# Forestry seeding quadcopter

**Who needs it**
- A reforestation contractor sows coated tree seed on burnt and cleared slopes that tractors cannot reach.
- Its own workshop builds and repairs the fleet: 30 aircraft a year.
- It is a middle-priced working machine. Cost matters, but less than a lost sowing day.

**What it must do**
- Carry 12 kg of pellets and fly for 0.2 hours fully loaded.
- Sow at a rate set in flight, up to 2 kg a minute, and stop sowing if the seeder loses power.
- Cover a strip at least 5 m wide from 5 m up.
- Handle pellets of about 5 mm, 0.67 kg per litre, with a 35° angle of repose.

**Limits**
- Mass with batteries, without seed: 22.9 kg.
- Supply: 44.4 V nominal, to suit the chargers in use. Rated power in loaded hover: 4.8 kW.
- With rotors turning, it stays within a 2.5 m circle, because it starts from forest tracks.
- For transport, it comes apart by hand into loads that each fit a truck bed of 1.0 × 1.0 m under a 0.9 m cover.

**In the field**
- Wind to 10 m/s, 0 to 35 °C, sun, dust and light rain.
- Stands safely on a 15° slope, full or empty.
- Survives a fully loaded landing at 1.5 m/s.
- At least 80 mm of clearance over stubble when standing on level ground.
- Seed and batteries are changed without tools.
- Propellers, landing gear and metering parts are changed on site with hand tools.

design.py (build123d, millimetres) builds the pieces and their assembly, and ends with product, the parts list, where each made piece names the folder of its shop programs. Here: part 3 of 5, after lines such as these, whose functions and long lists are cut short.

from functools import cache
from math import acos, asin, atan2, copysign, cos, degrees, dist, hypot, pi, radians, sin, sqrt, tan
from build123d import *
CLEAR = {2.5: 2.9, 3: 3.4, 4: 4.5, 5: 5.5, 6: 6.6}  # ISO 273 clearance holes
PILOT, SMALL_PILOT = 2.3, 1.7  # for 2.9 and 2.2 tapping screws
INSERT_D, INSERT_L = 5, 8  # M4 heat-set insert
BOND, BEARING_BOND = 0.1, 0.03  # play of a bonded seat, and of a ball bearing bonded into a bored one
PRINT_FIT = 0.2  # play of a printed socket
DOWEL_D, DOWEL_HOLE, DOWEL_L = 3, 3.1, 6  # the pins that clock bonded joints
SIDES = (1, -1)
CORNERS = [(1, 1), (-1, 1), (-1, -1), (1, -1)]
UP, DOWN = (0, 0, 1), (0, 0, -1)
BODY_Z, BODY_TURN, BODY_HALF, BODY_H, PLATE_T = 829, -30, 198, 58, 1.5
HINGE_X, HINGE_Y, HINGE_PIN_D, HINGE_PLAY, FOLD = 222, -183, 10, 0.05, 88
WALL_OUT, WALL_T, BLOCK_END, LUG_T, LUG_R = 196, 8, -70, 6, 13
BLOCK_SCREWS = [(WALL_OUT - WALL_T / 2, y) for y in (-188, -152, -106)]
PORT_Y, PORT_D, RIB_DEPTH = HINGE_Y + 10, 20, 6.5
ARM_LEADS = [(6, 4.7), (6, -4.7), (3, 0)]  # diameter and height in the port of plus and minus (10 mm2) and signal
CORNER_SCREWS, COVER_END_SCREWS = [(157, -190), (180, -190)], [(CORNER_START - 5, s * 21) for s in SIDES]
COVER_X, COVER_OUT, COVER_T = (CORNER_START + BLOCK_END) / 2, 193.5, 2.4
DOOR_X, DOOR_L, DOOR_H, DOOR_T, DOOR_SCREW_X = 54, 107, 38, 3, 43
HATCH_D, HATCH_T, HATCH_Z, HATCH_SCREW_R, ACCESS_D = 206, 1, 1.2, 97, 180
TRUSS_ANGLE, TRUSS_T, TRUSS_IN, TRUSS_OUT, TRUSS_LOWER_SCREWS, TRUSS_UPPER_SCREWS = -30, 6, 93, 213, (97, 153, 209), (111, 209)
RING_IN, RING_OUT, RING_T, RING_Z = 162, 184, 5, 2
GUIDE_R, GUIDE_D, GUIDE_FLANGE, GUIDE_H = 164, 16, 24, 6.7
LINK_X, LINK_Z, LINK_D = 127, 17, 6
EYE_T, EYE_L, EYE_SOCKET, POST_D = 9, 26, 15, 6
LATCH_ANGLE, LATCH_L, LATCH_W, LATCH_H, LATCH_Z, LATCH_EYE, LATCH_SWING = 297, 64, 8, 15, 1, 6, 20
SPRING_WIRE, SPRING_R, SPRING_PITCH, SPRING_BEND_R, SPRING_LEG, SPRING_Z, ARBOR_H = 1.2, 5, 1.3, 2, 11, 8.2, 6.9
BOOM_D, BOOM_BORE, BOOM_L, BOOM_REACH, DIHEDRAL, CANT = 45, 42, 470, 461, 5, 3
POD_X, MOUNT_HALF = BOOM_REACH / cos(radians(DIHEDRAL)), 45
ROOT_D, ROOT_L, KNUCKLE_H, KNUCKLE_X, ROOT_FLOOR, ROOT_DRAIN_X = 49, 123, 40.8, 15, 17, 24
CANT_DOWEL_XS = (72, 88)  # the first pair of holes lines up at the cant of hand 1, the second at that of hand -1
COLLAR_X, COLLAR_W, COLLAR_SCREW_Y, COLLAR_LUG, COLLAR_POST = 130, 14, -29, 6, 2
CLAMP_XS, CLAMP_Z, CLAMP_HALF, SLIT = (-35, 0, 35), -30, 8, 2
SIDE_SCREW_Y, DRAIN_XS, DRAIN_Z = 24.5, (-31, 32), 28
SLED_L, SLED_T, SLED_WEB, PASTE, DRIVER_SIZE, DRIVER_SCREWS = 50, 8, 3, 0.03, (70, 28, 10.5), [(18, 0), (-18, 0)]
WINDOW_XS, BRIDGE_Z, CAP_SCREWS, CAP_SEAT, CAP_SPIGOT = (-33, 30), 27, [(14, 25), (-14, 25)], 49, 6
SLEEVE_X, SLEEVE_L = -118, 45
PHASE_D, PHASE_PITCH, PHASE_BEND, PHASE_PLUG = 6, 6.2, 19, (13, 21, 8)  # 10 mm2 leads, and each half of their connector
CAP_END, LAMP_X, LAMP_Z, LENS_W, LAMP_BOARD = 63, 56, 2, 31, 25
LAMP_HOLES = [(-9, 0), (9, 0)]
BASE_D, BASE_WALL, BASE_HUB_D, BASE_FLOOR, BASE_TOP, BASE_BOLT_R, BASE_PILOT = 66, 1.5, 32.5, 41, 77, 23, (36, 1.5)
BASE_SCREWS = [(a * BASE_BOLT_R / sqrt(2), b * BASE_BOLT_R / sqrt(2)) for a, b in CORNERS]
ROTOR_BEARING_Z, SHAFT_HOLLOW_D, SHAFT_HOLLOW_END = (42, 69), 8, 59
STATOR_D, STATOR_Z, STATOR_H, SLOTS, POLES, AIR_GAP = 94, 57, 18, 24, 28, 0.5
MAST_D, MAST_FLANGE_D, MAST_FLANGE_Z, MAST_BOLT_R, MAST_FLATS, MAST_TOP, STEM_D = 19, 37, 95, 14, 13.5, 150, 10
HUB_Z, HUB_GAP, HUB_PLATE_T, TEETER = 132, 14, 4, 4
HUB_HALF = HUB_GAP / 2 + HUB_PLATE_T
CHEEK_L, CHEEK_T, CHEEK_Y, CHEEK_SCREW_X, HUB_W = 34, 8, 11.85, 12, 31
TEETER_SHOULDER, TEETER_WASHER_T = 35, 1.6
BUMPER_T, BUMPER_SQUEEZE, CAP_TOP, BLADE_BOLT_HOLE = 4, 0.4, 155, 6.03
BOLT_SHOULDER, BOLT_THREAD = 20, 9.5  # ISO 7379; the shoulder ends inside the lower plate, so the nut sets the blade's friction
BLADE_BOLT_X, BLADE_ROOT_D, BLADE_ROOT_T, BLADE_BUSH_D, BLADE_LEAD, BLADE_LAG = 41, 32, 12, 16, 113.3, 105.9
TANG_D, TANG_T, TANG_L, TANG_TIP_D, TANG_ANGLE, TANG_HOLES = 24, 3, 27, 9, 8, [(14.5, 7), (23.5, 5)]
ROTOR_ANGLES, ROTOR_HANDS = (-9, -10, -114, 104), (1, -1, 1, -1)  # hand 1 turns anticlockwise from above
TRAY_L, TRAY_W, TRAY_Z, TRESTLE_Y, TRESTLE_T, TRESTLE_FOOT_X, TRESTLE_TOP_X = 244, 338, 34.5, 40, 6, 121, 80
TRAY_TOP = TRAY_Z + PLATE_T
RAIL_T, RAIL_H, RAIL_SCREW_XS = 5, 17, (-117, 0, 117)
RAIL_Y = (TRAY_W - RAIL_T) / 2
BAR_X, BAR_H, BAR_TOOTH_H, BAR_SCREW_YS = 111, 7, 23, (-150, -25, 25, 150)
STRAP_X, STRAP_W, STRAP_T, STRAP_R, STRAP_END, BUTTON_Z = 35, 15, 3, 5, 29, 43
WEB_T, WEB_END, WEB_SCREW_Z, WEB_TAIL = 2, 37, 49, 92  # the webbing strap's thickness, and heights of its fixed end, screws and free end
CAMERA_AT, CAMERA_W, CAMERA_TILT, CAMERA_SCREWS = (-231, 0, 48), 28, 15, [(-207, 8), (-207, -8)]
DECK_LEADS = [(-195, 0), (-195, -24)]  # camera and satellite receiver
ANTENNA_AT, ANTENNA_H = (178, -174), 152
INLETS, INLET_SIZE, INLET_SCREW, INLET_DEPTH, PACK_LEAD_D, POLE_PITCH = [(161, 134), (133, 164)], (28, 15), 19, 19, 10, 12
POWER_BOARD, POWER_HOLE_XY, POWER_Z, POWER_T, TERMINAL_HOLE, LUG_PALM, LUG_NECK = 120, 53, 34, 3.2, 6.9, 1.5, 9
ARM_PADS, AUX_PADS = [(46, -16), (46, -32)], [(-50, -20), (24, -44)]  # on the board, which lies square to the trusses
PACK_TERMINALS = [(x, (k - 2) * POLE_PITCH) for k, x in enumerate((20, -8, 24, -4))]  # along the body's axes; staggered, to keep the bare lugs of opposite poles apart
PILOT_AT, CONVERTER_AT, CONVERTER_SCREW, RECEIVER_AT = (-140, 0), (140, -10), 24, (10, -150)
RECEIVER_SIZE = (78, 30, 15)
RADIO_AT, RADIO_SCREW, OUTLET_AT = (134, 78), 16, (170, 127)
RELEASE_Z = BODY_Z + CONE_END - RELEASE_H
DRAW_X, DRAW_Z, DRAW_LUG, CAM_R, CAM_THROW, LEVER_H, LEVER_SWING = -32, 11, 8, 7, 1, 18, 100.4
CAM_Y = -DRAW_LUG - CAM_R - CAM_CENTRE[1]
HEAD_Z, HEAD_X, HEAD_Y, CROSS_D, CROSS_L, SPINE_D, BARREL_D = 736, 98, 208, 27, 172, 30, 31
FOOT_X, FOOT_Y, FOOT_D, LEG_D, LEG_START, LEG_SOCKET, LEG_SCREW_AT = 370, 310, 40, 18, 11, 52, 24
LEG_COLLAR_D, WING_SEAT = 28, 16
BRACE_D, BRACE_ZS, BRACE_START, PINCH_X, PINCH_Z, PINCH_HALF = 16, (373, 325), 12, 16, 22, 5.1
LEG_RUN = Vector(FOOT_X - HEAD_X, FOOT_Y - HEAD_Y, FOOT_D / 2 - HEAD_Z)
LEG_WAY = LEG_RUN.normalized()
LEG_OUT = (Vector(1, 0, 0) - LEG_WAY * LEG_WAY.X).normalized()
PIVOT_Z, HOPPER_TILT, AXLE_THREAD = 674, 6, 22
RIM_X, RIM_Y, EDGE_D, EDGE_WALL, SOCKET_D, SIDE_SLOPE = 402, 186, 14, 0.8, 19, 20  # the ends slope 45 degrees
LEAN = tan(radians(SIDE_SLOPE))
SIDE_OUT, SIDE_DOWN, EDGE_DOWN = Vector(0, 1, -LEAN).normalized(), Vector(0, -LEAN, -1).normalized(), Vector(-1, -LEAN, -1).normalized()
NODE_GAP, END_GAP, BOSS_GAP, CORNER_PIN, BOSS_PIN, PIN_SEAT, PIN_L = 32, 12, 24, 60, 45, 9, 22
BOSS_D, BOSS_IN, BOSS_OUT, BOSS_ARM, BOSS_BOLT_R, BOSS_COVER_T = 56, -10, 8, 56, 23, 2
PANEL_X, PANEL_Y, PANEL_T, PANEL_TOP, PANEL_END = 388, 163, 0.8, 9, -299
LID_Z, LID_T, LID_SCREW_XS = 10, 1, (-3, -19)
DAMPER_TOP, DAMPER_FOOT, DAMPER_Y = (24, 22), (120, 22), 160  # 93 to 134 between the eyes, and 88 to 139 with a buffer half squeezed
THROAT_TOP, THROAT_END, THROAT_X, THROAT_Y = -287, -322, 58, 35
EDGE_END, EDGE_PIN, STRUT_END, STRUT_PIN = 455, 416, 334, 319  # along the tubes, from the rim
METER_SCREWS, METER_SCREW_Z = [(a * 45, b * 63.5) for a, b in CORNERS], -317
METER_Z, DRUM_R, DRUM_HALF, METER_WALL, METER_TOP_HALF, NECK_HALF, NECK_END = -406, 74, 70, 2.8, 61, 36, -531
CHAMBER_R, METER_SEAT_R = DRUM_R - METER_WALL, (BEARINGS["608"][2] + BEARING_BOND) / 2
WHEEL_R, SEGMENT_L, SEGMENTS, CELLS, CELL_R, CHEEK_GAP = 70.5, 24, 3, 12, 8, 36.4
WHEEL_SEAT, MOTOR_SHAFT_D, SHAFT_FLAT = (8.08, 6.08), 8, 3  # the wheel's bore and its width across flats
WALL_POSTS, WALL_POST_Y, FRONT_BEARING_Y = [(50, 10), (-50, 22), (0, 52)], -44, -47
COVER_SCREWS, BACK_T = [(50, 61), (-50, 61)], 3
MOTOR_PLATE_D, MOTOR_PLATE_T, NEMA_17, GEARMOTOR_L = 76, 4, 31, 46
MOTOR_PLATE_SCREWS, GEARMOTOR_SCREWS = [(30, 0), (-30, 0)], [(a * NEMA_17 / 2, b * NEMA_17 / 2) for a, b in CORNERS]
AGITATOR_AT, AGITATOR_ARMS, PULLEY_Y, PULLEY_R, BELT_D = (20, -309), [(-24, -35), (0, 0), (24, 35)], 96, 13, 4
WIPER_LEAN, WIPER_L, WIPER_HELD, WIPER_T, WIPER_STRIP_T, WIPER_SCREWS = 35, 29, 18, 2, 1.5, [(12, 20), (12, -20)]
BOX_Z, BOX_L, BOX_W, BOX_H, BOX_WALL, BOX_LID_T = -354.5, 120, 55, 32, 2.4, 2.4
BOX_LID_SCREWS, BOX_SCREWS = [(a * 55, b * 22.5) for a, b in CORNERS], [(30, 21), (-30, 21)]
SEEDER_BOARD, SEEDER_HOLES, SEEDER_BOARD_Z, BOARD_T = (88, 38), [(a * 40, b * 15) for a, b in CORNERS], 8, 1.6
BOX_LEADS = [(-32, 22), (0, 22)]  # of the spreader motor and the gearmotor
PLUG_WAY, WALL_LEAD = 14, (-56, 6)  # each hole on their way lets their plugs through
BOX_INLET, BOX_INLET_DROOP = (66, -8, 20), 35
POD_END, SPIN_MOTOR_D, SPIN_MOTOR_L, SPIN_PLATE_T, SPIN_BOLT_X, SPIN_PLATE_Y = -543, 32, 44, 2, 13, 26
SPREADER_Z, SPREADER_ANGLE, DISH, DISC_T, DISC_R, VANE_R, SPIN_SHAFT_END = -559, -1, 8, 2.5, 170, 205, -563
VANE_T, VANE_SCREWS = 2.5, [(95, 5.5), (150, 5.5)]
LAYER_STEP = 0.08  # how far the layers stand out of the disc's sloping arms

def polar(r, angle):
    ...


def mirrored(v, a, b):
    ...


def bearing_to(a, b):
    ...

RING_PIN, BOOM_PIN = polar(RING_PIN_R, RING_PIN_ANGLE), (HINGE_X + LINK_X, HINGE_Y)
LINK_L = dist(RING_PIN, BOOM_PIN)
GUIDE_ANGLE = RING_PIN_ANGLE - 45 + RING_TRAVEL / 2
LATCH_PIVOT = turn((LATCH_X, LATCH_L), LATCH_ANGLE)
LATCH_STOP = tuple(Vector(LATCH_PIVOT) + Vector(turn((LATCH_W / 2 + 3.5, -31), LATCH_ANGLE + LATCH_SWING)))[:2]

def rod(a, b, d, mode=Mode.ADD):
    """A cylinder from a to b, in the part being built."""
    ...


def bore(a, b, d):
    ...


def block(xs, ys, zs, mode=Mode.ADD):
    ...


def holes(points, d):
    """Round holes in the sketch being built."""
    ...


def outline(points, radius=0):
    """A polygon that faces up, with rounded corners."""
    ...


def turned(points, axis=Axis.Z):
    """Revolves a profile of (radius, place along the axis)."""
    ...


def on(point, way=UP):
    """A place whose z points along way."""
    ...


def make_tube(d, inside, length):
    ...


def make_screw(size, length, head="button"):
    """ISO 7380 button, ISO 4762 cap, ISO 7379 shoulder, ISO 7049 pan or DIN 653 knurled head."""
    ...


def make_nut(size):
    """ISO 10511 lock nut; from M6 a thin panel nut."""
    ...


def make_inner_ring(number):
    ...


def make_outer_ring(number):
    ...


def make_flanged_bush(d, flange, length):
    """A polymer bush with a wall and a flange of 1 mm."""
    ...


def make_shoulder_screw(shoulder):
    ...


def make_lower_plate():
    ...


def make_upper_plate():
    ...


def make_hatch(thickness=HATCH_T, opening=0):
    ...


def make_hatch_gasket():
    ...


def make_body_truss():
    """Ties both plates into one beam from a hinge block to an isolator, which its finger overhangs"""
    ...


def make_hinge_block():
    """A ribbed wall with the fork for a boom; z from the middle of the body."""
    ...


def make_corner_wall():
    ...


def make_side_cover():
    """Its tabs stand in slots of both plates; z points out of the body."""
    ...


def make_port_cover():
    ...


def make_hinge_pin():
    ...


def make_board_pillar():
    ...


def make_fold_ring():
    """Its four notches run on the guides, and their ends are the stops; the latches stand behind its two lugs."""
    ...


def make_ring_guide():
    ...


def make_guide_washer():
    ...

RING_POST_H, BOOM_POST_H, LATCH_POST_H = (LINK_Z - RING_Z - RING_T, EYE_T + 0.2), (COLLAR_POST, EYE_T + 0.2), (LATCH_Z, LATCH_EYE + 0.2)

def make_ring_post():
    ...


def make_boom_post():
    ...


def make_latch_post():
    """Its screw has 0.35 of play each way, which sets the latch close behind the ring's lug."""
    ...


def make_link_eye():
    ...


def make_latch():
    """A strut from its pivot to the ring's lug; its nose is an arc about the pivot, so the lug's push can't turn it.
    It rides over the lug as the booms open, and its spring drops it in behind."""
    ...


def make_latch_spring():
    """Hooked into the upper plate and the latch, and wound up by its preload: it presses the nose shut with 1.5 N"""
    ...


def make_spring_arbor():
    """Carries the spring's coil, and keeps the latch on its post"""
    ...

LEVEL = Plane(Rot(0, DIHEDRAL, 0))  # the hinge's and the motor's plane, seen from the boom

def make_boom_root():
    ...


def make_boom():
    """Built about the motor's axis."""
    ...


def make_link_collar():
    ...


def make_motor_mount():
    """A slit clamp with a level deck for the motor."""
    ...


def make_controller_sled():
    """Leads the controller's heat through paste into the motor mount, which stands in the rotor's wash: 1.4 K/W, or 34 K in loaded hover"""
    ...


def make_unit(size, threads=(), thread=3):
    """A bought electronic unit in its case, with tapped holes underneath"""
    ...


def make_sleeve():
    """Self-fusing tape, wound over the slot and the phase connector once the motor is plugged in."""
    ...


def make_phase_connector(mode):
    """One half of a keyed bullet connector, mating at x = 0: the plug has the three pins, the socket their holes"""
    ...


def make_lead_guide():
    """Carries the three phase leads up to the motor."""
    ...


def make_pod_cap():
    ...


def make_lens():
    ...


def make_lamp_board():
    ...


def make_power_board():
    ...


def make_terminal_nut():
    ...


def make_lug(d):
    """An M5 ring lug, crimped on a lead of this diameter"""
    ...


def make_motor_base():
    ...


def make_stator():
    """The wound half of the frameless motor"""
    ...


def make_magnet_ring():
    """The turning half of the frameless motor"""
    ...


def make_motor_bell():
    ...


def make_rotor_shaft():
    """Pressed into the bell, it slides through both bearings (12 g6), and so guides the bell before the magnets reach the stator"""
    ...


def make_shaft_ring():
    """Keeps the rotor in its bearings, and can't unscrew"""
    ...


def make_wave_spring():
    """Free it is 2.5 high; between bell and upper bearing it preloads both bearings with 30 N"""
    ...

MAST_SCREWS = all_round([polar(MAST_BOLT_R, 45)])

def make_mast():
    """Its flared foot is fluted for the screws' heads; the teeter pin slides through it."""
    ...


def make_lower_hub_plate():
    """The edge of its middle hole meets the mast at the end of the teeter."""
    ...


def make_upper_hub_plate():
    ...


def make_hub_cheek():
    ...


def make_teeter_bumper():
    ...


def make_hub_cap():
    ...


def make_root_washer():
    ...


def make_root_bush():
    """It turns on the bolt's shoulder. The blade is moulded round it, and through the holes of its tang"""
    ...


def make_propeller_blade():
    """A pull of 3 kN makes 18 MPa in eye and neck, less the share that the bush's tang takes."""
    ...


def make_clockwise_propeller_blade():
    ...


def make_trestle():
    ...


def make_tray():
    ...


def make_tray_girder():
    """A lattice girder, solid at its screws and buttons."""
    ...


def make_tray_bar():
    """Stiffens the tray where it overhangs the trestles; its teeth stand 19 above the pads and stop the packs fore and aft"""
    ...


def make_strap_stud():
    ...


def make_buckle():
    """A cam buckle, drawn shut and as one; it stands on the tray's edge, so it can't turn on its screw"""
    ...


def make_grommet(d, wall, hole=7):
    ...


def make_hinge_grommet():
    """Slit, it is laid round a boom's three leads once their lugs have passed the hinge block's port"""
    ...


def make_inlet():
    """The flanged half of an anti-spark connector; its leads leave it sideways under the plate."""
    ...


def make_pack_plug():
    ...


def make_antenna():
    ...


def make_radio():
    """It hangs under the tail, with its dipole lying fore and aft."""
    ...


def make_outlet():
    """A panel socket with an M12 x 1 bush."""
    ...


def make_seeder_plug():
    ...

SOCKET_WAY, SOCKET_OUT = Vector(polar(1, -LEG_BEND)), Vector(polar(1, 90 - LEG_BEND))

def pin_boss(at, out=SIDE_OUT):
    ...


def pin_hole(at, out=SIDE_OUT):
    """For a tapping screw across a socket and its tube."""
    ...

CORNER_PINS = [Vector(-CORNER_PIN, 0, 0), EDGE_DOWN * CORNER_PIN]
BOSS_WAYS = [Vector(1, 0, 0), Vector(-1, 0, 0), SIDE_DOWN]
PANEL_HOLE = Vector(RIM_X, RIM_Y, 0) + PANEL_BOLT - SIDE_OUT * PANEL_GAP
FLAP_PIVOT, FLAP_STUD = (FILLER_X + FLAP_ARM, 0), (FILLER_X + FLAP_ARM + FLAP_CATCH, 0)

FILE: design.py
def make_pellets():
    with BuildPart() as part:
        for z in (-284, -50):
            with BuildSketch(Plane.XY.offset(z)):
                Rectangle(2 * (PANEL_X + z - PANEL_T * sqrt(2)), 2 * (PANEL_Y + LEAN * z - 3.5))
        loft()
        with BuildSketch(Plane.XZ):
            with BuildLine():
                Spline((-340, -165), (-220, -155), (-110, -112), (10, -72), (150, -80), (340, -72))
                Polyline((340, -72), (340, 0), (-340, 0), (-340, -165))
            make_face()
        extrude(amount=RIM_Y, both=True, mode=Mode.SUBTRACT)
    return part.part


# Where each slanted tube starts on the rim, its way down, its outward side and its lower cross screw
SLANTS = [*[(Vector(a * RIM_X, b * RIM_Y, 0), mirrored(EDGE_DOWN, a, b), mirrored(SIDE_OUT, a, b), EDGE_PIN) for a, b in CORNERS],
          *[(Vector(0, b * RIM_Y, 0), mirrored(SIDE_DOWN, 1, b), mirrored(SIDE_OUT, 1, b), STRUT_PIN) for b in SIDES]]


def make_throat():
    """The collar that gathers panels and tubes; the tubes go in from below."""
    ledge = PANEL_END - 1
    x, z = AGITATOR_AT
    with BuildPart() as part:
        for level, length, width in ((THROAT_END, 178, 162), (THROAT_TOP - 1, 204, 186), (THROAT_TOP, 204, 186)):
            with BuildSketch(Plane.XY.offset(level)):
                RectangleRounded(length, width, 8)
        loft(ruled=True)
        for start, way, out, pin in SLANTS[:4]:
            rod(start + way * (pin - 14), start + way * (EDGE_END + 10), SOCKET_D + 1)
            pin_boss(start + way * pin, out)
        for s in SIDES:  # two round bosses on its front
            rod((s * 70, -75, THROAT_END + 8), (s * 70, -87, THROAT_END + 8), 13)
            bore((s * 70, -83, THROAT_END + 8), (s * 70, -88, THROAT_END + 8), 6)
        split(bisect_by=Plane.XY.offset(THROAT_END))
        for level in (ledge, THROAT_TOP + 40):
            with BuildSketch(Plane.XY.offset(level)):
                Rectangle(2 * (PANEL_X + level), 2 * (PANEL_Y + LEAN * level))
        loft(mode=Mode.SUBTRACT)
        block((-THROAT_X, THROAT_X), (-THROAT_Y, THROAT_Y), (THROAT_END, ledge), Mode.SUBTRACT)
        for level, length, width in ((THROAT_END + 1.5, THROAT_X, THROAT_Y), (ledge, PANEL_X + ledge - 1, PANEL_Y + LEAN * ledge - 1)):
            with BuildSketch(Plane.XY.offset(level)):
                Rectangle(2 * length, 2 * width)
        loft(mode=Mode.SUBTRACT)
        for s in SIDES:  # cored from above
            for left, right in ((-68, -12), (29, 68)):
                loft([Plane.XY.offset(level) * outline([(left, s * 62), (right, s * 62), (right, s * out), (left, s * out)], 3)
                      for level, out in ((METER_SCREW_Z, 79), (THROAT_TOP + 1, 90))], mode=Mode.SUBTRACT)
        with BuildSketch(Plane.XY.offset(METER_SCREW_Z)), Locations(*METER_SCREWS):
            Circle(3.8)
        extrude(amount=40, mode=Mode.SUBTRACT)
        for s in SIDES:  # cored from below
            end = [(64, THROAT_END), (86, THROAT_END), (94, ledge + 2), (86, ledge - 5), (64, THROAT_END + 2)]
            extrude(Plane.XZ * outline([(s * u, v) for u, v in end]), 48, both=True, mode=Mode.SUBTRACT)
            side = [(39, THROAT_END), (58, THROAT_END), (58, ledge + 3), (39, THROAT_END + 2)]
            for left, right in ((-61, -8), (28, 61)):
                extrude(Plane.YZ.offset(left) * outline([(s * u, v) for u, v in side]), right - left, mode=Mode.SUBTRACT)
        for a, b in METER_SCREWS:
            bore((a, b, THROAT_END), (a, b, METER_SCREW_Z), CLEAR[4])
        for start, way, out, pin in SLANTS:
            bore(start + way * (pin - 40), start + way * (pin + 80), EDGE_D + PRINT_FIT)
            pin_hole(start + way * pin, out)
        bore((x, -60, z), (x, 100, z), 8 + BOND)
        block((x - 7, x + 14), (70, 74), (METER_SCREW_Z, THROAT_TOP), Mode.SUBTRACT)  # for the agitator's retaining ring
    return part.part


# ---------------------------------------------------------------- meter and spreader


def meter_form(wall):
    """The meter's outside, or with a wall the room inside it: a drum that runs out into a square neck."""
    neck, half, end = NECK_HALF - wall, DRUM_HALF - wall, NECK_END - wall
    with BuildPart() as form:
        with BuildSketch(Plane.XZ) as front:
            with Locations((0, METER_Z)):
                Circle(DRUM_R - wall)
                Rectangle(2 * neck, METER_Z - end, align=(Align.CENTER, Align.MAX))
                if not wall:
                    Rectangle(2 * METER_TOP_HALF, THROAT_END - METER_Z, align=(Align.CENTER, Align.MIN))
            fillet([v for v in front.vertices() if 20 < abs(v.Y - METER_Z) < DRUM_R], 40 + wall)
        extrude(amount=DRUM_HALF + 5, both=True)
        with BuildSketch(Plane.YZ) as side:
            add(outline([(-half, -300), (-half, -432 + wall / 4), (-neck, -505 + wall / 4), (-neck, -540), (neck, -540), (neck, -516 + wall / 2),
                         (half, -484 + wall / 2), (half, -300)]))
            fillet(side.vertices().filter_by_position(Axis.Y, -520, -500), 25 + wall)
        extrude(amount=DRUM_R + 5, both=True, mode=Mode.INTERSECT)
    return form.part


WIPER = Pos(THROAT_X, 0, THROAT_END) * Rot(0, WIPER_LEAN - 90, 0) * Rot(0, 0, 180) * Pos(2, 0, 0)  # x down the throat's wall
WIPER_RUN = 30


def make_meter_housing():
    roof, duct = POD_END + SPIN_MOTOR_L + 2, Plane((0, -29, -505), (1, 0, 0), (0, *polar(1, 115)))
    with BuildPart() as part:
        add(meter_form(0))
        add(meter_form(METER_WALL), mode=Mode.SUBTRACT)
        # The spreader motor's roofed pod and its web part the neck into two outlets
        turned([(0, POD_END), (18.5, POD_END), (18.5, roof), (0, roof + 18)])
        with BuildPart(mode=Mode.PRIVATE) as web:
            extrude(Plane.XZ * outline([(-3, POD_END), (3, POD_END), (3, roof + 2), (0, roof + 7), (-3, roof + 2)]), DRUM_HALF, both=True)
            with BuildSketch(duct):
                RectangleRounded(PLUG_WAY + 4, 11, 3)
            extrude(amount=28)
            block((-6, 6), (-NECK_HALF, 0), (POD_END, roof))
            block((-PLUG_WAY / 2 - 2.5, PLUG_WAY / 2 + 2.5), (-NECK_HALF, 0), (roof - 18, roof + 0.5))
            add(meter_form(METER_WALL / 2), mode=Mode.INTERSECT)
        add(web.part)
        block((-6, 6), (-SPIN_PLATE_Y - 5.5, SPIN_PLATE_Y + 5.5), (POD_END, NECK_END))
        bore((0, 0, POD_END), (0, 0, roof - 1.5), SPIN_MOTOR_D + 0.8)
        # Its lead rides up a groove as the motor goes in, and its plug passes the duct
        block((-3.5, 3.5), (-23, 0), (POD_END, roof - 1.5), Mode.SUBTRACT)
        block((-PLUG_WAY / 2, PLUG_WAY / 2), (-32.5, 0), (roof - 16, roof - 1.5), Mode.SUBTRACT)
        with BuildSketch(duct):
            Rectangle(PLUG_WAY, 7)
        extrude(amount=28, mode=Mode.SUBTRACT)
        bore((0, 0, METER_Z), (0, DRUM_HALF, METER_Z), 2 * CHAMBER_R)
        low = THROAT_X - WIPER_RUN * tan(radians(WIPER_LEAN))
        throat = [(THROAT_X, THROAT_END), (-THROAT_X, THROAT_END), (-low, THROAT_END - WIPER_RUN), (low, THROAT_END - WIPER_RUN)]
        extrude(Plane.XZ * outline(throat), THROAT_Y, both=True, mode=Mode.SUBTRACT)
        relief = [(WIPER_HELD, 1), (WIPER_HELD, -8), (36, -26), (36, 1)]  # room for the wiper's lip to give way
        extrude(WIPER * (Plane.XZ * outline(relief)), THROAT_Y, both=True, mode=Mode.SUBTRACT)
        with BuildSketch(Plane.XZ.offset(THROAT_Y + 2.5), Plane.XZ.offset(-THROAT_Y - 22.5)):  # pockets under the throat
            with Locations((0, THROAT_END)):
                Rectangle(2 * THROAT_X - 4, 36, align=(Align.CENTER, Align.MAX))
            holes([(0, METER_Z)], 2 * DRUM_R)
        extrude(amount=20, mode=Mode.SUBTRACT)
        for x, z in WALL_POSTS:
            rod((x, 1 - DRUM_HALF, METER_Z + z), (x, WALL_POST_Y, METER_Z + z), 8)
            bore((x, WALL_POST_Y, METER_Z + z), (x, WALL_POST_Y - 10, METER_Z + z), PILOT)
        for (x, z), d in [((0, 0), 24), (WALL_LEAD, PLUG_WAY), *[(p, CLEAR[3]) for p in MOTOR_PLATE_SCREWS + GEARMOTOR_SCREWS]]:
            bore((x, -DRUM_HALF, METER_Z + z), (x, METER_WALL - DRUM_HALF, METER_Z + z), d)
        for x, z in BOX_SCREWS:
            bore((x, -DRUM_HALF, BOX_Z + z), (x, 9 - DRUM_HALF, BOX_Z + z), PILOT)
        for x, z in COVER_SCREWS:
            bore((x, DRUM_HALF, METER_Z + z), (x, DRUM_HALF - INSERT_L - 1.5, METER_Z + z), INSERT_D)
        for x, y in METER_SCREWS:
            bore((x, y, THROAT_END), (x, y, THROAT_END - INSERT_L - 1.5), INSERT_D)
        for x, y in WIPER_SCREWS:
            bore((WIPER * Pos(x, y, 1)).position, (WIPER * Pos(x, y, -9)).position, PILOT)
        for s in SIDES:
            bore((0, s * SPIN_PLATE_Y, POD_END), (0, s * SPIN_PLATE_Y, POD_END + 9), PILOT)
    return part.part


def make_bearing_wall():
    """Shuts the wheel off from the dry room behind the gearmotor; z points to the front from the wheel's middle"""
    with BuildPart() as part:
        turned([(7.5, CHEEK_GAP), (CHAMBER_R - 0.3, CHEEK_GAP), (CHAMBER_R - 0.3, CHEEK_GAP + 2.4), (15, CHEEK_GAP + 2.4), (15, -FRONT_BEARING_Y),
                (METER_SEAT_R, -FRONT_BEARING_Y), (METER_SEAT_R, -FRONT_BEARING_Y - 7), (7.5, -FRONT_BEARING_Y - 7)])
        for x, y in WALL_POSTS:
            rod((x, y, CHEEK_GAP), (x, y, -WALL_POST_Y), 11)
            bore((x, y, CHEEK_GAP), (x, y, -WALL_POST_Y), CLEAR[3])
            bore((x, y, CHEEK_GAP), (x, y, -WALL_POST_Y - 2.4), 6.5)
    return part.part


def make_back_cover():
    """A cup that reaches in to the wheel, which comes out behind it; z as for the bearing wall"""
    out, r = -DRUM_HALF - BACK_T, CHAMBER_R - 0.2
    with BuildPart() as part:
        with BuildSketch(Plane.XY.offset(out)):
            Circle(DRUM_R)
            for x, y in COVER_SCREWS:
                with Locations((0.9 * x, 0.9 * y)):
                    SlotCenterToCenter(0.2 * hypot(x, y), 16, rotation=bearing_to((0, 0), (x, y)))
            holes(COVER_SCREWS, CLEAR[4])
            holes([(0, 0)], 2 * r - 4)
        extrude(amount=BACK_T)
        turned([(r - 2, out), (r, out), (r, -CHEEK_GAP - 1), (r - 1, -CHEEK_GAP), (7.5, -CHEEK_GAP), (7.5, out + 7.2), (METER_SEAT_R, out + 7.2), (METER_SEAT_R, out),
                (14, out), (14, out + 9), (10, out + 14), (10, -CHEEK_GAP - 2.1), (r - 2, -CHEEK_GAP - 2.1)])
    return part.part


def d_hole(d, flat):
    """A round section with one flat, which lies at +y."""
    with BuildSketch() as section:
        Circle(d / 2)
        with Locations((0, flat)):
            Rectangle(d, d, align=(Align.CENTER, Align.MIN), mode=Mode.SUBTRACT)
    return section.sketch


def wheel_seat():
    with BuildSketch() as section:
        Circle(WHEEL_SEAT[0] / 2)
        Rectangle(*WHEEL_SEAT, mode=Mode.INTERSECT)
    return section.sketch


def make_wheel_segment():
    with BuildPart() as part:
        with BuildSketch():
            Circle(WHEEL_R)
            with PolarLocations(WHEEL_R, CELLS):
                Circle(CELL_R, mode=Mode.SUBTRACT)
            add(wheel_seat(), mode=Mode.SUBTRACT)
        extrude(amount=SEGMENT_L / 2, both=True)
        with BuildSketch() as windows:
            Circle(WHEEL_R - 2)
            holes([(0, 0), *[polar(WHEEL_R, 360 * k / CELLS) for k in range(CELLS)]], 2 * CELL_R + 4)
            for angle in (0, 60, 120):
                Rectangle(2 * WHEEL_R, 2, rotation=angle, mode=Mode.SUBTRACT)
            fillet(windows.vertices(), 3.2)
        extrude(amount=SEGMENT_L, both=True, mode=Mode.SUBTRACT)
    return part.part


JOURNAL_R = 3.995  # 8 g6: both 608 bearings slide off with their walls, for a change of wheel or gearmotor
COUPLING_D, COUPLING_L, COUPLING_HUB, COUPLING_Z = 19, 22, 7, 49
COUPLING_SCREW_ZS, STUB_END = (COUPLING_HUB / 2, COUPLING_L - COUPLING_HUB / 2), COUPLING_Z + COUPLING_HUB
METER_SHAFT_OUTSIDE = [(0, -108), (2.6, -108), (2.99, -107.6), (2.99, -74), (3.6, -74), (JOURNAL_R, -73.6), (JOURNAL_R, -FRONT_BEARING_Y),
                       (5.5, -FRONT_BEARING_Y), (5.5, COUPLING_Z), (3.99, COUPLING_Z), (3.99, STUB_END - 0.4), (3.6, STUB_END), (0, STUB_END)]

def make_meter_shaft():
    """Flats drive the wheel, and one takes the coupling's screw; z as for the bearing wall"""
    with BuildPart() as part:
        turned(METER_SHAFT_OUTSIDE)
        for s in SIDES:
            block((-5, 5), (s * SHAFT_FLAT, s * 5), (-80, SEGMENTS * SEGMENT_L / 2), Mode.SUBTRACT)
        block((-5, 5), (SHAFT_FLAT, 5), (COUPLING_Z + 0.5, STUB_END), Mode.SUBTRACT)
    return part.part


def make_coupling():
    """Two hubs and the sliding disc between them, drawn as one; it takes up 1 mm of offset between gearmotor and shaft"""
    r, hub = COUPLING_D / 2, COUPLING_HUB
    half = [(0, hub + 0.2), (MOTOR_SHAFT_D / 2, hub + 0.2), (MOTOR_SHAFT_D / 2, 0), (r, 0), (r, hub), (r - 0.5, hub)]
    with BuildPart() as part:
        turned([*half, *[(x, COUPLING_L - z) for x, z in half[::-1]]])
        for z in COUPLING_SCREW_ZS:
            bore((0, 0, z), (0, r, z), 4)
    return part.part


CLIP_Z, CLIP_GROOVE = -73.8, 0.8  # for a DIN 6799 ring of size 5
AGITATOR_OUTSIDE = [(0, -108), (2.6, -108), (3, -107.6), (3, CLIP_Z), (2.5, CLIP_Z), (2.5, CLIP_Z + CLIP_GROOVE), (3, CLIP_Z + CLIP_GROOVE), (3, 59.4), (2.6, 59.8), (0, 59.8)]


def make_agitator_shaft():
    """Its retaining ring lies against the rear bush"""
    with BuildPart() as part:
        turned(AGITATOR_OUTSIDE)
        for z, angle in AGITATOR_ARMS:
            bore((*polar(-5, 90 + angle), z), (*polar(5, 90 + angle), z), 2.48)
    return part.part


def make_pulley():
    """For a round belt"""
    with BuildPart() as part:
        turned([(3.01, 4), (PULLEY_R + 1, 4), (PULLEY_R + 1, 2.5), (PULLEY_R - BELT_D / 2, 2.5), (PULLEY_R - BELT_D / 2, -2.5), (PULLEY_R + 1, -2.5),
                (PULLEY_R + 1, -4), (8, -4), (8, -12), (3.01, -12)])
        bore((0, 0, -8), (0, 9, -8), 3)
    return part.part


BELT_SPAN = dist((0, METER_Z), AGITATOR_AT)


def make_belt():
    with BuildPart() as part:
        with BuildSketch(mode=Mode.PRIVATE) as run, Locations((BELT_SPAN / 2, 0)):
            SlotCenterToCenter(BELT_SPAN, 2 * PULLEY_R)
        path = run.sketch.wire()
        with BuildSketch(Plane(path @ 0, z_dir=path % 0)):
            Circle(BELT_D / 2)
        sweep(path=path)
    return part.part


def make_wiper():
    """Strikes off the cells as they leave the throat; its lip clears the wheel by 0.6"""
    with BuildPart() as part:
        with BuildSketch():
            Rectangle(WIPER_L, 2 * THROAT_Y - 1, align=(Align.MIN, Align.CENTER))
            holes(WIPER_SCREWS, 3.2)
        extrude(amount=WIPER_T)
    return part.part


def make_wiper_strip():
    """Clamps the wiper over its whole width"""
    with BuildPart() as part:
        with BuildSketch():
            with Locations((WIPER_SCREWS[0][0], 0)):
                RectangleRounded(10, 2 * THROAT_Y - 2, 2)
            holes(WIPER_SCREWS, CLEAR[3])
        extrude(amount=WIPER_STRIP_T)
    return part.part


def make_gearmotor_plate():
    with BuildPart() as part:
        with BuildSketch():
            add(d_hole(MOTOR_PLATE_D, 22))
            holes([(0, 0)], 22.2)  # NEMA 17 pilot
            holes(GEARMOTOR_SCREWS + MOTOR_PLATE_SCREWS, 3)
        extrude(amount=MOTOR_PLATE_T)
    return part.part


def make_gearmotor():
    with BuildPart() as part:
        with BuildSketch() as face:
            Rectangle(42, 42)
            chamfer(face.vertices(), 3)
            holes(GEARMOTOR_SCREWS, 3.2)
        extrude(amount=GEARMOTOR_L)
        rod((0, 0, -2), (0, 0, GEARMOTOR_L + 2), 22)
        bore((0, 0, -2), (0, 0, 14), MOTOR_SHAFT_D + 0.06)
    return part.part


def make_motor_shaft(inside, length, flat, thread=0):
    """A bought gear motor's output with its flat, pointing to -z."""
    with BuildPart() as part:
        rod((0, 0, inside), (0, 0, -length), MOTOR_SHAFT_D)
        block((-4, 4), (SHAFT_FLAT, 5), (-length, flat - length), Mode.SUBTRACT)
        if thread:
            bore((0, 0, -length), (0, 0, 8 - length), thread)
    return part.part


BOX_SOCKET = Pos(BOX_INLET) * on((0, 0, 0), (*polar(1, -BOX_INLET_DROOP), 0))


def make_control_box():
    """z points out of the meter's face."""
    with BuildPart() as part:
        with BuildSketch():
            RectangleRounded(BOX_L, BOX_W, 5)
        extrude(amount=BOX_H)
        rod(BOX_SOCKET.position, (BOX_SOCKET * Pos(0, 0, -14)).position, 15)
        with BuildSketch(Plane.XY.offset(BOX_WALL)):
            Rectangle(BOX_L - 2 * BOX_WALL, BOX_W - 2 * BOX_WALL)
            with GridLocations(BOX_L, BOX_W, 2, 2):
                RectangleRounded(18, 18, 3, mode=Mode.SUBTRACT)
        extrude(amount=BOX_H, mode=Mode.SUBTRACT)
        bore(BOX_SOCKET.position, (BOX_SOCKET * Pos(0, 0, -16)).position, 10.1)
        for x, y in SEEDER_HOLES:
            rod((x, y, 0), (x, y, SEEDER_BOARD_Z), 5.5)
            bore((x, y, 1.5), (x, y, SEEDER_BOARD_Z), SMALL_PILOT)
        for x, y in BOX_LID_SCREWS:
            bore((x, y, BOX_H - 10), (x, y, BOX_H), PILOT)
        for x, y in BOX_SCREWS:
            bore((x, y, 0), (x, y, BOX_WALL), CLEAR[3])
        for x, z in BOX_LEADS:
            bore((x, -BOX_W / 2, z), (x, BOX_WALL - BOX_W / 2, z), PLUG_WAY)
    return part.part


def make_box_cover():
    with BuildPart() as part:
        with BuildSketch():
            RectangleRounded(BOX_L, BOX_W, 5)
        extrude(amount=BOX_LID_T)
        chamfer(part.edges().group_by(Axis.Z)[-1], 1)
        with Locations(*BOX_LID_SCREWS):
            Hole(CLEAR[3] / 2)
    return part.part


def make_spreader_motor():
    with BuildPart() as part:
        rod((0, 0, 0), (0, 0, SPIN_MOTOR_L), SPIN_MOTOR_D)
        bore((0, 0, 0), (0, 0, 20), MOTOR_SHAFT_D + 0.06)
        for s in SIDES:
            bore((s * SPIN_BOLT_X, 0, 0), (s * SPIN_BOLT_X, 0, 7), 3)
    return part.part


def make_spreader_plate():
    with BuildPart() as part:
        with BuildSketch():
            Circle(18.5)
            SlotCenterToCenter(2 * SPIN_PLATE_Y, 10, rotation=90)
            holes([(0, 0)], MOTOR_SHAFT_D + 1)
            holes([p for s in SIDES for p in ((s * SPIN_BOLT_X, 0), (0, s * SPIN_PLATE_Y))], CLEAR[3])
        extrude(amount=SPIN_PLATE_T)
    return part.part


ARM = Plane(Rot(0, -DISH, 0))  # the upper face of the spreader's first arm


def make_spreader_disc():
    """A dished star of four flat arms on a conical hub."""
    seat = SPIN_SHAFT_END - SPREADER_Z
    with BuildPart() as part:
        with BuildPart(mode=Mode.PRIVATE) as arm:
            extrude(outline([(0, 0), (72, -72), (DISC_R, -24), (DISC_R, 11), (85, 16), (72, 72)]), 40, both=True)
            with Locations(ARM):
                block((-10, 200), (-80, 80), (-DISC_T, 0), Mode.INTERSECT)
                with Locations(*VANE_SCREWS):
                    Hole(CLEAR[3] / 2)
        with PolarLocations(0, 4, 45):
            add(arm.part)
        turned([(0, -10), (8, -10), (12, 1), (22, 1), (22, -10), (24, -10), (36, 3.5), (36, 4.7), (12, 4.7), (8, 10), (0, 10)])
        extrude(Plane.XY.offset(seat) * d_hole(MOTOR_SHAFT_D + 0.1, SHAFT_FLAT + 0.05), 20, mode=Mode.SUBTRACT)
        bore((0, 0, -10), (0, 0, seat), CLEAR[4])
        bore((0, 0, -10), (0, 0, seat - 3), 9)
    return part.part


def make_vane():
    """A wall that rises outward, with a floor ahead of it and two screw bosses behind."""
    with BuildPart() as part:
        extrude(Plane.XZ * outline([(38, 0), (VANE_R, 0), (VANE_R, 15), (VANE_R - 3, 19), (155, 28), (38, 4)]), -VANE_T)
        extrude(outline([(60, 0), (110, -24), (VANE_R - 6, -24), (VANE_R, 0)]), 1.5)
        for x, y in VANE_SCREWS:
            rod((x, y, 0), (x, y, 9), 8)
            bore((x, y, 0), (x, y, 8), PILOT)
    return part.part


# ---------------------------------------------------------------- places


def each(frames, *places):
    return [frame * place for frame in frames for place in places]


def spots(points, z, way=UP):
    return [on((x, y, z), way) for x, y in points]


FLIP = Rot(180, 0, 0)
BODY = Pos(0, 0, BODY_Z) * Rot(0, 0, BODY_TURN)
BODY_TOP, DECK = BODY * Pos(0, 0, BODY_H), Pos(0, 0, BODY_Z + BODY_H)
QUARTERS = [BODY * Rot(0, 0, 90 * k) for k in range(4)]
TRUSSES = each(QUARTERS, Rot(0, 0, TRUSS_ANGLE))
BOARD_TOP = POWER_Z + POWER_T
PACK_LUGS, ARM_LUGS = [BODY * Pos(*at, BOARD_TOP) for at in PACK_TERMINALS], each(TRUSSES, *[Pos(*at, BOARD_TOP) for at in ARM_PADS])
TOPS = each(QUARTERS, Pos(0, 0, BODY_H))
MIDDLES = each(QUARTERS, Pos(0, 0, BODY_H / 2))
COVERS = each(MIDDLES, Pos(COVER_X, -COVER_OUT, 0) * Rot(90, 0, 0))
DOORS = each(COVERS, *[Pos(s * DOOR_X, 0, 0) for s in SIDES])
GUIDES = each(TOPS, Pos(*polar(GUIDE_R, GUIDE_ANGLE)))
LATCHES = each(TOPS[::2], Pos(*LATCH_PIVOT) * Rot(0, 0, LATCH_ANGLE))
LATCH_STOPS = each(TOPS[::2], Pos(*LATCH_STOP))
LINKS = each(TOPS, Pos(*RING_PIN, LINK_Z) * Rot(0, 0, bearing_to(RING_PIN, BOOM_PIN)))
HINGES = each(MIDDLES, Pos(HINGE_X, HINGE_Y, 0))
BOOMS = each(HINGES, Rot(0, -DIHEDRAL, 0))
PODS = [boom * Pos(POD_X, 0, 0) * Rot(CANT * hand, 0, 0) for boom, hand in zip(BOOMS, ROTOR_HANDS)]
PHASE_Z = (BOOM_D + PHASE_PLUG[2]) / 2
PHASE_JOINTS = each(PODS, Pos(SLEEVE_X + PHASE_PLUG[0], 0, PHASE_Z))
LAMPS = each(PODS, Pos(LAMP_X, 0, LAMP_Z) * Plane.YZ.location)
MOTORS = each(PODS, LEVEL.location)
ROTORS = [motor * Rot(0, 0, angle) for motor, angle in zip(MOTORS, ROTOR_ANGLES)]
HUBS = each(ROTORS, Pos(0, 0, HUB_Z))
BLADE_SEATS = [Rot(0, 0, angle) * Pos(BLADE_BOLT_X, 0, 0) for angle in (0, 180)]
BLADES = each(HUBS, *BLADE_SEATS)
PACK_INLETS = [BODY_TOP * Pos(*at) for at in INLETS]
CAMERA = DECK * Pos(CAMERA_AT) * Rot(0, -CAMERA_TILT, 0)
RADIO = BODY * Pos(*RADIO_AT) * Rot(0, 0, -BODY_TURN) * FLIP
OUTLET = BODY * Pos(*OUTLET_AT) * FLIP
MOUNT, RELEASE = Pos(0, 0, BODY_Z), Pos(0, 0, RELEASE_Z)
LEVER = RELEASE * Pos(DRAW_X, CAM_Y, DRAW_Z)

HEAD = Pos(0, 0, HEAD_Z)
HEADS = each([HEAD], Rot(), Rot(0, 0, 180))
NODES = [Vector(a * HEAD_X, b * HEAD_Y, HEAD_Z) for a, b in CORNERS]
LEGS = [Plane(node, mirrored(LEG_OUT, a, b), mirrored(LEG_WAY, a, b)).location for node, (a, b) in zip(NODES, CORNERS)]
ELBOWS = each(LEGS, Plane((0, 0, 0), SOCKET_OUT, SOCKET_WAY).location.inverse())
LEG_SCREWS = each(LEGS, on((WING_SEAT, 0, LEG_SCREW_AT), (1, 0, 0)))
KNEES = [node + mirrored(LEG_WAY, a, b) * ((BRACE_ZS[a < 0] - HEAD_Z) / LEG_WAY.Z) for node, (a, b) in zip(NODES, CORNERS)]
BRACE_LS = [2 * (knee.Y - BRACE_START) for knee in KNEES[:2]]
BRACE_CLAMPS = [Plane(knee, Vector(0, -b, 0) + mirrored(LEG_WAY, a, b) * LEG_WAY.Y, -mirrored(LEG_WAY, a, b)).location for knee, (a, b) in zip(KNEES, CORNERS)]
LEG_L = LEG_RUN.length - LEG_START

HOPPER = Pos(0, 0, PIVOT_Z) * Rot(0, HOPPER_TILT, 0)
HALVES = each([HOPPER], Rot(), Rot(0, 0, 180))
BOSS_FACES = each(HALVES, Plane((0, RIM_Y + BOSS_OUT, 0), (-1, 0, 0), (0, 1, 0)).location)
RIM_TUBES = each(HALVES, *[Plane((s * BOSS_GAP, RIM_Y, 0), SIDE_OUT, (s, 0, 0)).location for s in SIDES])
SLANT_TUBES = [HOPPER * Plane(start + way * NODE_GAP, out, way).location for start, way, out, _ in SLANTS]
FRAME_PINS = [*each(HALVES, *[on(Vector(0, RIM_Y, 0) + way * BOSS_PIN, SIDE_OUT) for way in BOSS_WAYS]),
              *[HOPPER * on(mirrored(Vector(RIM_X, RIM_Y, 0) + at, a, b), mirrored(SIDE_OUT, a, b)) for a, b in CORNERS for at in CORNER_PINS],
              *[HOPPER * on(start + way * pin, out) for start, way, out, pin in SLANTS]]
PANEL_BOLTS = [HOPPER * on(mirrored(PANEL_HOLE, a, b), mirrored(SIDE_OUT, a, b)) for a, b in CORNERS]
LID = HOPPER * Pos(0, 0, LID_Z + LID_T)
FLAP = LID * Pos(*FLAP_PIVOT) * Rot(0, 0, 180)
DAMPER_ENDS = [(Vector(DAMPER_TOP[0], s * DAMPER_Y, HEAD_Z + DAMPER_TOP[1]), (HOPPER * Pos(DAMPER_FOOT[0], s * DAMPER_Y, DAMPER_FOOT[1])).position) for s in SIDES]
DAMPER_WAY = (DAMPER_ENDS[0][1] - DAMPER_ENDS[0][0]).normalized()
DAMPER_TOPS, DAMPER_FEET = ([Plane(ends[k], DAMPER_WAY, (0, s, 0)).location for ends, s in zip(DAMPER_ENDS, SIDES)] for k in (0, 1))
WHEEL = HOPPER * Pos(0, 0, METER_Z) * Rot(90, 0, 0)
AGITATOR = HOPPER * Pos(AGITATOR_AT[0], 0, AGITATOR_AT[1]) * Rot(90, 0, 0)
PULLEYS = each([WHEEL, AGITATOR], Pos(0, 0, -PULLEY_Y))
GEARMOTOR = WHEEL * Pos(0, 0, DRUM_HALF + MOTOR_PLATE_T)
BOX = WHEEL * Pos(0, BOX_Z - METER_Z, DRUM_HALF)
SPIN_MOTOR = HOPPER * Pos(0, 0, POD_END)
SPREADER = HOPPER * Pos(0, 0, SPREADER_Z) * Rot(0, 0, SPREADER_ANGLE)
VANES = [SPREADER * Rot(0, 0, 45 + 90 * k) * ARM.offset(LAYER_STEP).location for k in range(4)]


if __name__ == "__main__":

    def copies(piece, places):
        return [place * piece for place in places]

    def plate_screws(truss_screws):
        return [*BLOCK_SCREWS, *CORNER_SCREWS, *[polar(r, TRUSS_ANGLE) for r in truss_screws]]

    assembly = Compound(children=[
        BODY * make_lower_plate(),  # Lower plate-1
        BODY_TOP * Pos(0, 0, -PLATE_T) * make_upper_plate(),  # Upper plate-1
        BODY_TOP * make_hatch_gasket(),  # Hatch gasket-1
        BODY_TOP * Pos(0, 0, HATCH_Z) * make_hatch(),  # Hatch-1
        *copies(make_hinge_block(), MIDDLES),  # Hinge block
        *copies(make_hinge_grommet(), each(MIDDLES, Pos(WALL_OUT - WALL_T, PORT_Y, 0))),  # Hinge grommet
        *copies(make_grommet(3, PLATE_T), each([DECK], *spots(DECK_LEADS, -PLATE_T))),  # Deck grommet
        *copies(make_corner_wall(), MIDDLES),  # Corner wall
        *copies(make_side_cover(), COVERS),  # Side cover
        *copies(make_screw(3, 6), each(COVERS, *[Pos(x - COVER_X, z, 0) for x, z in COVER_END_SCREWS])),  # Side cover screw
        *copies(make_port_cover(), DOORS),  # Port cover
        *copies(make_screw(2.9, 9.5, "pan"), each(DOORS, *[Pos(s * DOOR_SCREW_X, 0, DOOR_T - 1) for s in SIDES])),  # Port screw
        *copies(make_body_truss(), each(TRUSSES, Pos(0, TRUSS_T / 2, 0) * Rot(90, 0, 0))),  # Body truss
        *copies(make_screw(4, 10), each(QUARTERS, *spots(plate_screws(TRUSS_LOWER_SCREWS), 0, DOWN))),  # Lower screw
        *copies(make_screw(4, 10), each(TOPS, *spots(plate_screws(TRUSS_UPPER_SCREWS), 0))),  # Upper screw
        *copies(make_screw(4, 8, "cap"), LATCH_STOPS),  # Stop screw
        *copies(make_screw(4, 10), each(TRUSSES, Pos(HATCH_SCREW_R, 0, BODY_H + HATCH_Z + HATCH_T))),  # Hatch screw
        *copies(make_hinge_pin(), each(HINGES, Pos(0, 0, -BODY_H / 2))),  # Hinge pin
        *copies(make_tube(15, 5.3, 1.2), each(HINGES, FLIP * Pos(0, 0, BODY_H / 2))),  # Hinge washer
        *copies(make_screw(5, 10), each(HINGES, Pos(0, 0, BODY_H / 2), FLIP * Pos(0, 0, BODY_H / 2 + 1.2))),  # Hinge screw
        *copies(make_board_pillar(), each(TRUSSES, Pos(POWER_HOLE_XY, POWER_HOLE_XY, PLATE_T))),  # Board pillar
        *copies(make_screw(3, 8), each(TRUSSES, on((POWER_HOLE_XY, POWER_HOLE_XY, 0), DOWN))),  # Pillar screw
        TRUSSES[0] * Pos(0, 0, POWER_Z) * make_power_board(),  # Power board-1
        *copies(make_terminal_nut(), each(PACK_LUGS + ARM_LUGS, Pos(0, 0, -POWER_T) * FLIP)),  # Terminal nut
        *copies(make_lug(PACK_LEAD_D), PACK_LUGS),  # Pack lug
        *copies(make_lug(ARM_LEADS[0][0]), ARM_LUGS),  # Arm lug
        *copies(make_screw(5, 8), each(PACK_LUGS + ARM_LUGS, Pos(0, 0, LUG_PALM))),  # Terminal screw
        *copies(make_screw(3, 8), each(TRUSSES, Pos(POWER_HOLE_XY, POWER_HOLE_XY, POWER_Z + POWER_T))),  # Power board screw
        BODY * Pos(*PILOT_AT, PLATE_T) * make_unit((44, 94, 3)),  # Autopilot pad-1
        BODY * Pos(*PILOT_AT, PLATE_T + 3) * make_unit((44, 94, 32)),  # Autopilot-1
        BODY * Pos(*RECEIVER_AT, PLATE_T) * make_unit(RECEIVER_SIZE),  # Receiver-1
        BODY * Pos(*CONVERTER_AT, PLATE_T) * make_unit((58, 61, 13), [(s * CONVERTER_SCREW, s * CONVERTER_SCREW) for s in SIDES]),  # Converter-1
        *copies(make_screw(3, 8), each([BODY * Pos(*CONVERTER_AT)], *spots([(s * CONVERTER_SCREW, s * CONVERTER_SCREW) for s in SIDES], 0, DOWN))),  # Converter screw
        RADIO * make_radio(),  # Radio-1
        *copies(make_screw(3, 8), each([RADIO], *spots([(0, s * RADIO_SCREW) for s in SIDES], -PLATE_T, DOWN))),  # Radio screw
        OUTLET * make_outlet(),  # Payload socket-1
        BODY * Pos(*OUTLET_AT, PLATE_T) * make_nut(12),  # Socket nut-1
        *copies(make_seeder_plug(), [OUTLET * Pos(0, 0, 22), BOX * BOX_SOCKET * Pos(0, 0, 7)]),  # Seeder plug
        *copies(make_inlet(), PACK_INLETS),  # Pack socket
        *copies(make_screw(3, 6), each(PACK_INLETS, *spots([(s * INLET_SCREW, 0) for s in SIDES], -PLATE_T, DOWN))),  # Pack socket screw
        *copies(make_pack_plug(), PACK_INLETS),  # Pack plug
        BODY_TOP * Pos(*ANTENNA_AT) * make_antenna(),  # Antenna-1
        BODY_TOP * on((*ANTENNA_AT, -PLATE_T), DOWN) * make_nut(6),  # Antenna nut-1

        BODY_TOP * Pos(0, 0, RING_Z) * make_fold_ring(),  # Fold ring-1
        *copies(make_guide_washer(), GUIDES),  # Guide washer
        *copies(make_ring_guide(), each(GUIDES, Pos(0, 0, RING_Z))),  # Ring guide
        *copies(make_screw(4, 16), each(GUIDES, Pos(0, 0, RING_Z + GUIDE_H))),  # Guide screw
        *copies(make_nut(4), each(GUIDES + LATCHES + LATCH_STOPS, on((0, 0, -PLATE_T), DOWN))),  # Deck nut
        *copies(make_latch_post(), LATCHES),  # Latch post
        *copies(make_latch(), each(LATCHES, Pos(0, 0, LATCH_Z))),  # Latch
        *copies(make_latch_spring(), LATCHES),  # Latch spring
        *copies(make_spring_arbor(), each(LATCHES, Pos(0, 0, sum(LATCH_POST_H)))),  # Spring arbor
        *copies(make_screw(4, 22), each(LATCHES, Pos(0, 0, sum(LATCH_POST_H) + ARBOR_H))),  # Latch screw
        *copies(make_ring_post(), each(TOPS, Pos(*RING_PIN, RING_Z + RING_T))),  # Ring post
        *copies(make_screw(4, 25), each(LINKS, Pos(0, 0, EYE_T + 0.2))),  # Ring post screw
        *copies(make_link_eye(), each(LINKS, Rot(), Pos(LINK_L, 0, 0) * Rot(0, 0, 180))),  # Link eye
        *copies(make_tube(LINK_D, 0, 273), each(LINKS, on(((LINK_L - 273) / 2, 0, EYE_T / 2), (1, 0, 0)))),  # Link rod
        *copies(make_boom_post(), each(LINKS, Pos(LINK_L, 0, -COLLAR_POST))),  # Boom post
        *copies(make_screw(4, 18), each(LINKS, Pos(LINK_L, 0, EYE_T + 0.2))),  # Boom post screw

        *copies(make_boom_root(), BOOMS),  # Boom root
        *copies(make_flanged_bush(10, 18, 10), each(each(HINGES, Rot(), FLIP), Pos(0, 0, KNUCKLE_H / 2))),  # Hinge bush
        *copies(make_boom(), PODS),  # Boom
        *copies(make_tube(DOWEL_D, 0, DOWEL_L), [boom * on((CANT_DOWEL_XS[hand < 0], 0, ROOT_D / 2), DOWN) for boom, hand in zip(BOOMS, ROTOR_HANDS)]),  # Cant dowel
        *copies(make_link_collar(), each(BOOMS, Pos(COLLAR_X, 0, 0))),  # Link collar
        *copies(make_screw(3, 12, "cap"), each(BOOMS, Pos(COLLAR_X, COLLAR_SCREW_Y, COLLAR_LUG))),  # Collar screw
        *copies(make_sleeve(), each(PODS, Pos(SLEEVE_X, 0, 0))),  # Sleeve
        *copies(make_phase_connector(Mode.SUBTRACT), PHASE_JOINTS),  # Phase socket
        *copies(make_phase_connector(Mode.ADD), PHASE_JOINTS),  # Phase plug
        *copies(make_lead_guide(), PODS),  # Lead guide
        *copies(make_motor_mount(), PODS),  # Motor mount
        *copies(make_screw(3, 16, "cap"), each(PODS, *[on((x, -CLAMP_HALF, CLAMP_Z), (0, -1, 0)) for x in CLAMP_XS])),  # Clamp screw
        *copies(make_screw(4, 10), each(PODS, *[on((0, s * SIDE_SCREW_Y, 0), (0, s, 0)) for s in SIDES])),  # Pod screw
        *copies(make_controller_sled(), PODS),  # Controller sled
        *copies(make_unit(DRIVER_SIZE, DRIVER_SCREWS), each(PODS, Pos(0, 0, SLED_T / 2))),  # Motor controller
        *copies(make_screw(3, 8), each(PODS, *spots(DRIVER_SCREWS, SLED_T / 2 - SLED_WEB, DOWN))),  # Controller screw
        *copies(make_pod_cap(), PODS),  # Pod cap
        *copies(make_screw(3, 8, "cap"), each(PODS, *[on((CAP_SEAT, y, z), (1, 0, 0)) for y, z in CAP_SCREWS])),  # Pod cap screw
        *copies(make_lamp_board(), LAMPS),  # Lamp board
        *copies(make_screw(2.2, 6.5, "pan"), each(LAMPS, *spots(LAMP_HOLES, BOARD_T))),  # Lamp screw
        *copies(make_lens(), each(LAMPS, Pos(0, 0, CAP_END - LAMP_X))),  # Lens

        *copies(make_motor_base(), MOTORS),  # Motor base
        *copies(make_screw(4, 12, "cap"), each(MOTORS, *spots(BASE_SCREWS, BASE_FLOOR))),  # Base screw
        *copies(make_stator(), each(MOTORS, Pos(0, 0, STATOR_Z))),  # Stator
        *copies(make_magnet_ring(), each(ROTORS, Pos(0, 0, STATOR_Z - 1))),  # Magnet ring
        *copies(make_outer_ring("6001"), each(MOTORS, *[Pos(0, 0, z) for z in ROTOR_BEARING_Z])),  # Rotor bearing outer
        *copies(make_inner_ring("6001"), each(MOTORS, *[Pos(0, 0, z) for z in ROTOR_BEARING_Z])),  # Rotor bearing inner
        *copies(make_wave_spring(), each(ROTORS, Pos(0, 0, BASE_TOP))),  # Wave spring
        *copies(make_rotor_shaft(), ROTORS),  # Rotor shaft
        *copies(make_motor_bell(), ROTORS),  # Motor bell
        *copies(make_shaft_ring(), each(ROTORS, Pos(0, 0, ROTOR_BEARING_Z[0]) * FLIP)),  # Shaft ring
        *copies(make_mast(), ROTORS),  # Mast
        *copies(make_screw(4, 12), each(ROTORS, *spots(MAST_SCREWS, MAST_FLANGE_Z))),  # Mast screw
        *copies(make_shoulder_screw(TEETER_SHOULDER), each(HUBS, on((0, -TEETER_SHOULDER / 2, 0), (0, -1, 0)))),  # Teeter pin
        *copies(make_tube(18, 6.4, TEETER_WASHER_T), each(HUBS, *[on((0, s * TEETER_SHOULDER / 2, 0), (0, -s, 0)) for s in SIDES])),  # Teeter washer
        *copies(make_nut(5), each(HUBS, on((0, TEETER_SHOULDER / 2, 0), (0, 1, 0)))),  # Teeter nut
        *copies(make_teeter_bumper(), each(HUBS, Pos(0, 0, HUB_HALF - BUMPER_SQUEEZE))),  # Teeter bumper
        *copies(make_hub_cap(), ROTORS),  # Hub cap
        *copies(make_screw(4, 12, "cap"), each(ROTORS, Pos(0, 0, CAP_TOP))),  # Hub cap screw
        *copies(make_lower_hub_plate(), each(HUBS, Pos(0, 0, -HUB_HALF))),  # Lower hub plate
        *copies(make_upper_hub_plate(), each(HUBS, Pos(0, 0, HUB_GAP / 2))),  # Upper hub plate
        *copies(make_hub_cheek(), each(HUBS, *[Pos(0, s * CHEEK_Y, 0) for s in SIDES])),  # Hub cheek
        *copies(make_flanged_bush(6, 12, 8), each(HUBS, *[on((0, s * (CHEEK_Y - CHEEK_T / 2), 0), (0, -s, 0)) for s in SIDES])),  # Teeter bush

        *copies(make_screw(3, 22), each(HUBS, *spots([(a * CHEEK_SCREW_X, b * CHEEK_Y) for a, b in CORNERS], HUB_HALF))),  # Hub screw
        *copies(make_propeller_blade(), each(HUBS[::2], *BLADE_SEATS)),  # Propeller blade
        *copies(make_clockwise_propeller_blade(), each(HUBS[1::2], *BLADE_SEATS)),  # Clockwise propeller blade
        *copies(make_root_bush(), [blade * Rot(0, 0, TANG_ANGLE * ROTOR_HANDS[m // 2]) for m, blade in enumerate(BLADES)]),  # Root bush
        *copies(make_root_washer(), each(each(BLADES, Rot(), FLIP), Pos(0, 0, BLADE_ROOT_T / 2))),  # Root washer
        *copies(make_shoulder_screw(BOLT_SHOULDER), each(BLADES, Pos(0, 0, HUB_HALF))),  # Root bolt
        *copies(make_nut(5), each(BLADES, on((0, 0, -HUB_HALF), DOWN))),  # Root nut

        *copies(make_trestle(), [DECK * Pos(0, s * TRESTLE_Y + TRESTLE_T / 2, 0) * Rot(90, 0, 0) for s in SIDES]),  # Trestle
        *copies(make_screw(3, 8), each([DECK], *spots([(a * TRESTLE_FOOT_X, b * TRESTLE_Y) for a, b in CORNERS], -PLATE_T, DOWN))),  # Trestle screw
        DECK * Pos(0, 0, TRAY_Z) * make_tray(),  # Tray-1
        *copies(make_screw(3, 8), each([DECK], *spots([(a * TRESTLE_TOP_X, b * TRESTLE_Y) for a, b in CORNERS], TRAY_TOP))),  # Tray screw
        *copies(make_tray_girder(), [DECK * Pos(0, s * RAIL_Y + RAIL_T / 2, TRAY_TOP) * Rot(90, 0, 0) for s in SIDES]),  # Tray girder
        *copies(make_screw(3, 8), each([DECK], *spots([(x, s * RAIL_Y) for s in SIDES for x in RAIL_SCREW_XS], TRAY_Z, DOWN))),  # Girder screw
        *copies(make_tray_bar(), [DECK * Pos(s * BAR_X - RAIL_T / 2, 0, TRAY_TOP) * Plane.YZ.location for s in SIDES]),  # Tray bar
        *copies(make_screw(3, 8), each([DECK], *spots([(s * BAR_X, y) for s in SIDES for y in BAR_SCREW_YS], TRAY_Z, DOWN))),  # Bar screw
        *copies(make_strap_stud(), [DECK * on((a * STRAP_X, b * TRAY_W / 2, BUTTON_Z), (0, b, 0)) for a, b in CORNERS]),  # Strap stud
        DECK * make_buckle(),  # Buckle-1
        *copies(make_tube(9, 4.3, 0.8), [DECK * on((0, s * (TRAY_W / 2 + WEB_T), WEB_SCREW_Z), (0, s, 0)) for s in SIDES]),  # Webbing washer
        *copies(make_screw(4, 8), [DECK * on((0, s * (TRAY_W / 2 + WEB_T + 0.8), WEB_SCREW_Z), (0, s, 0)) for s in SIDES]),  # Webbing screw
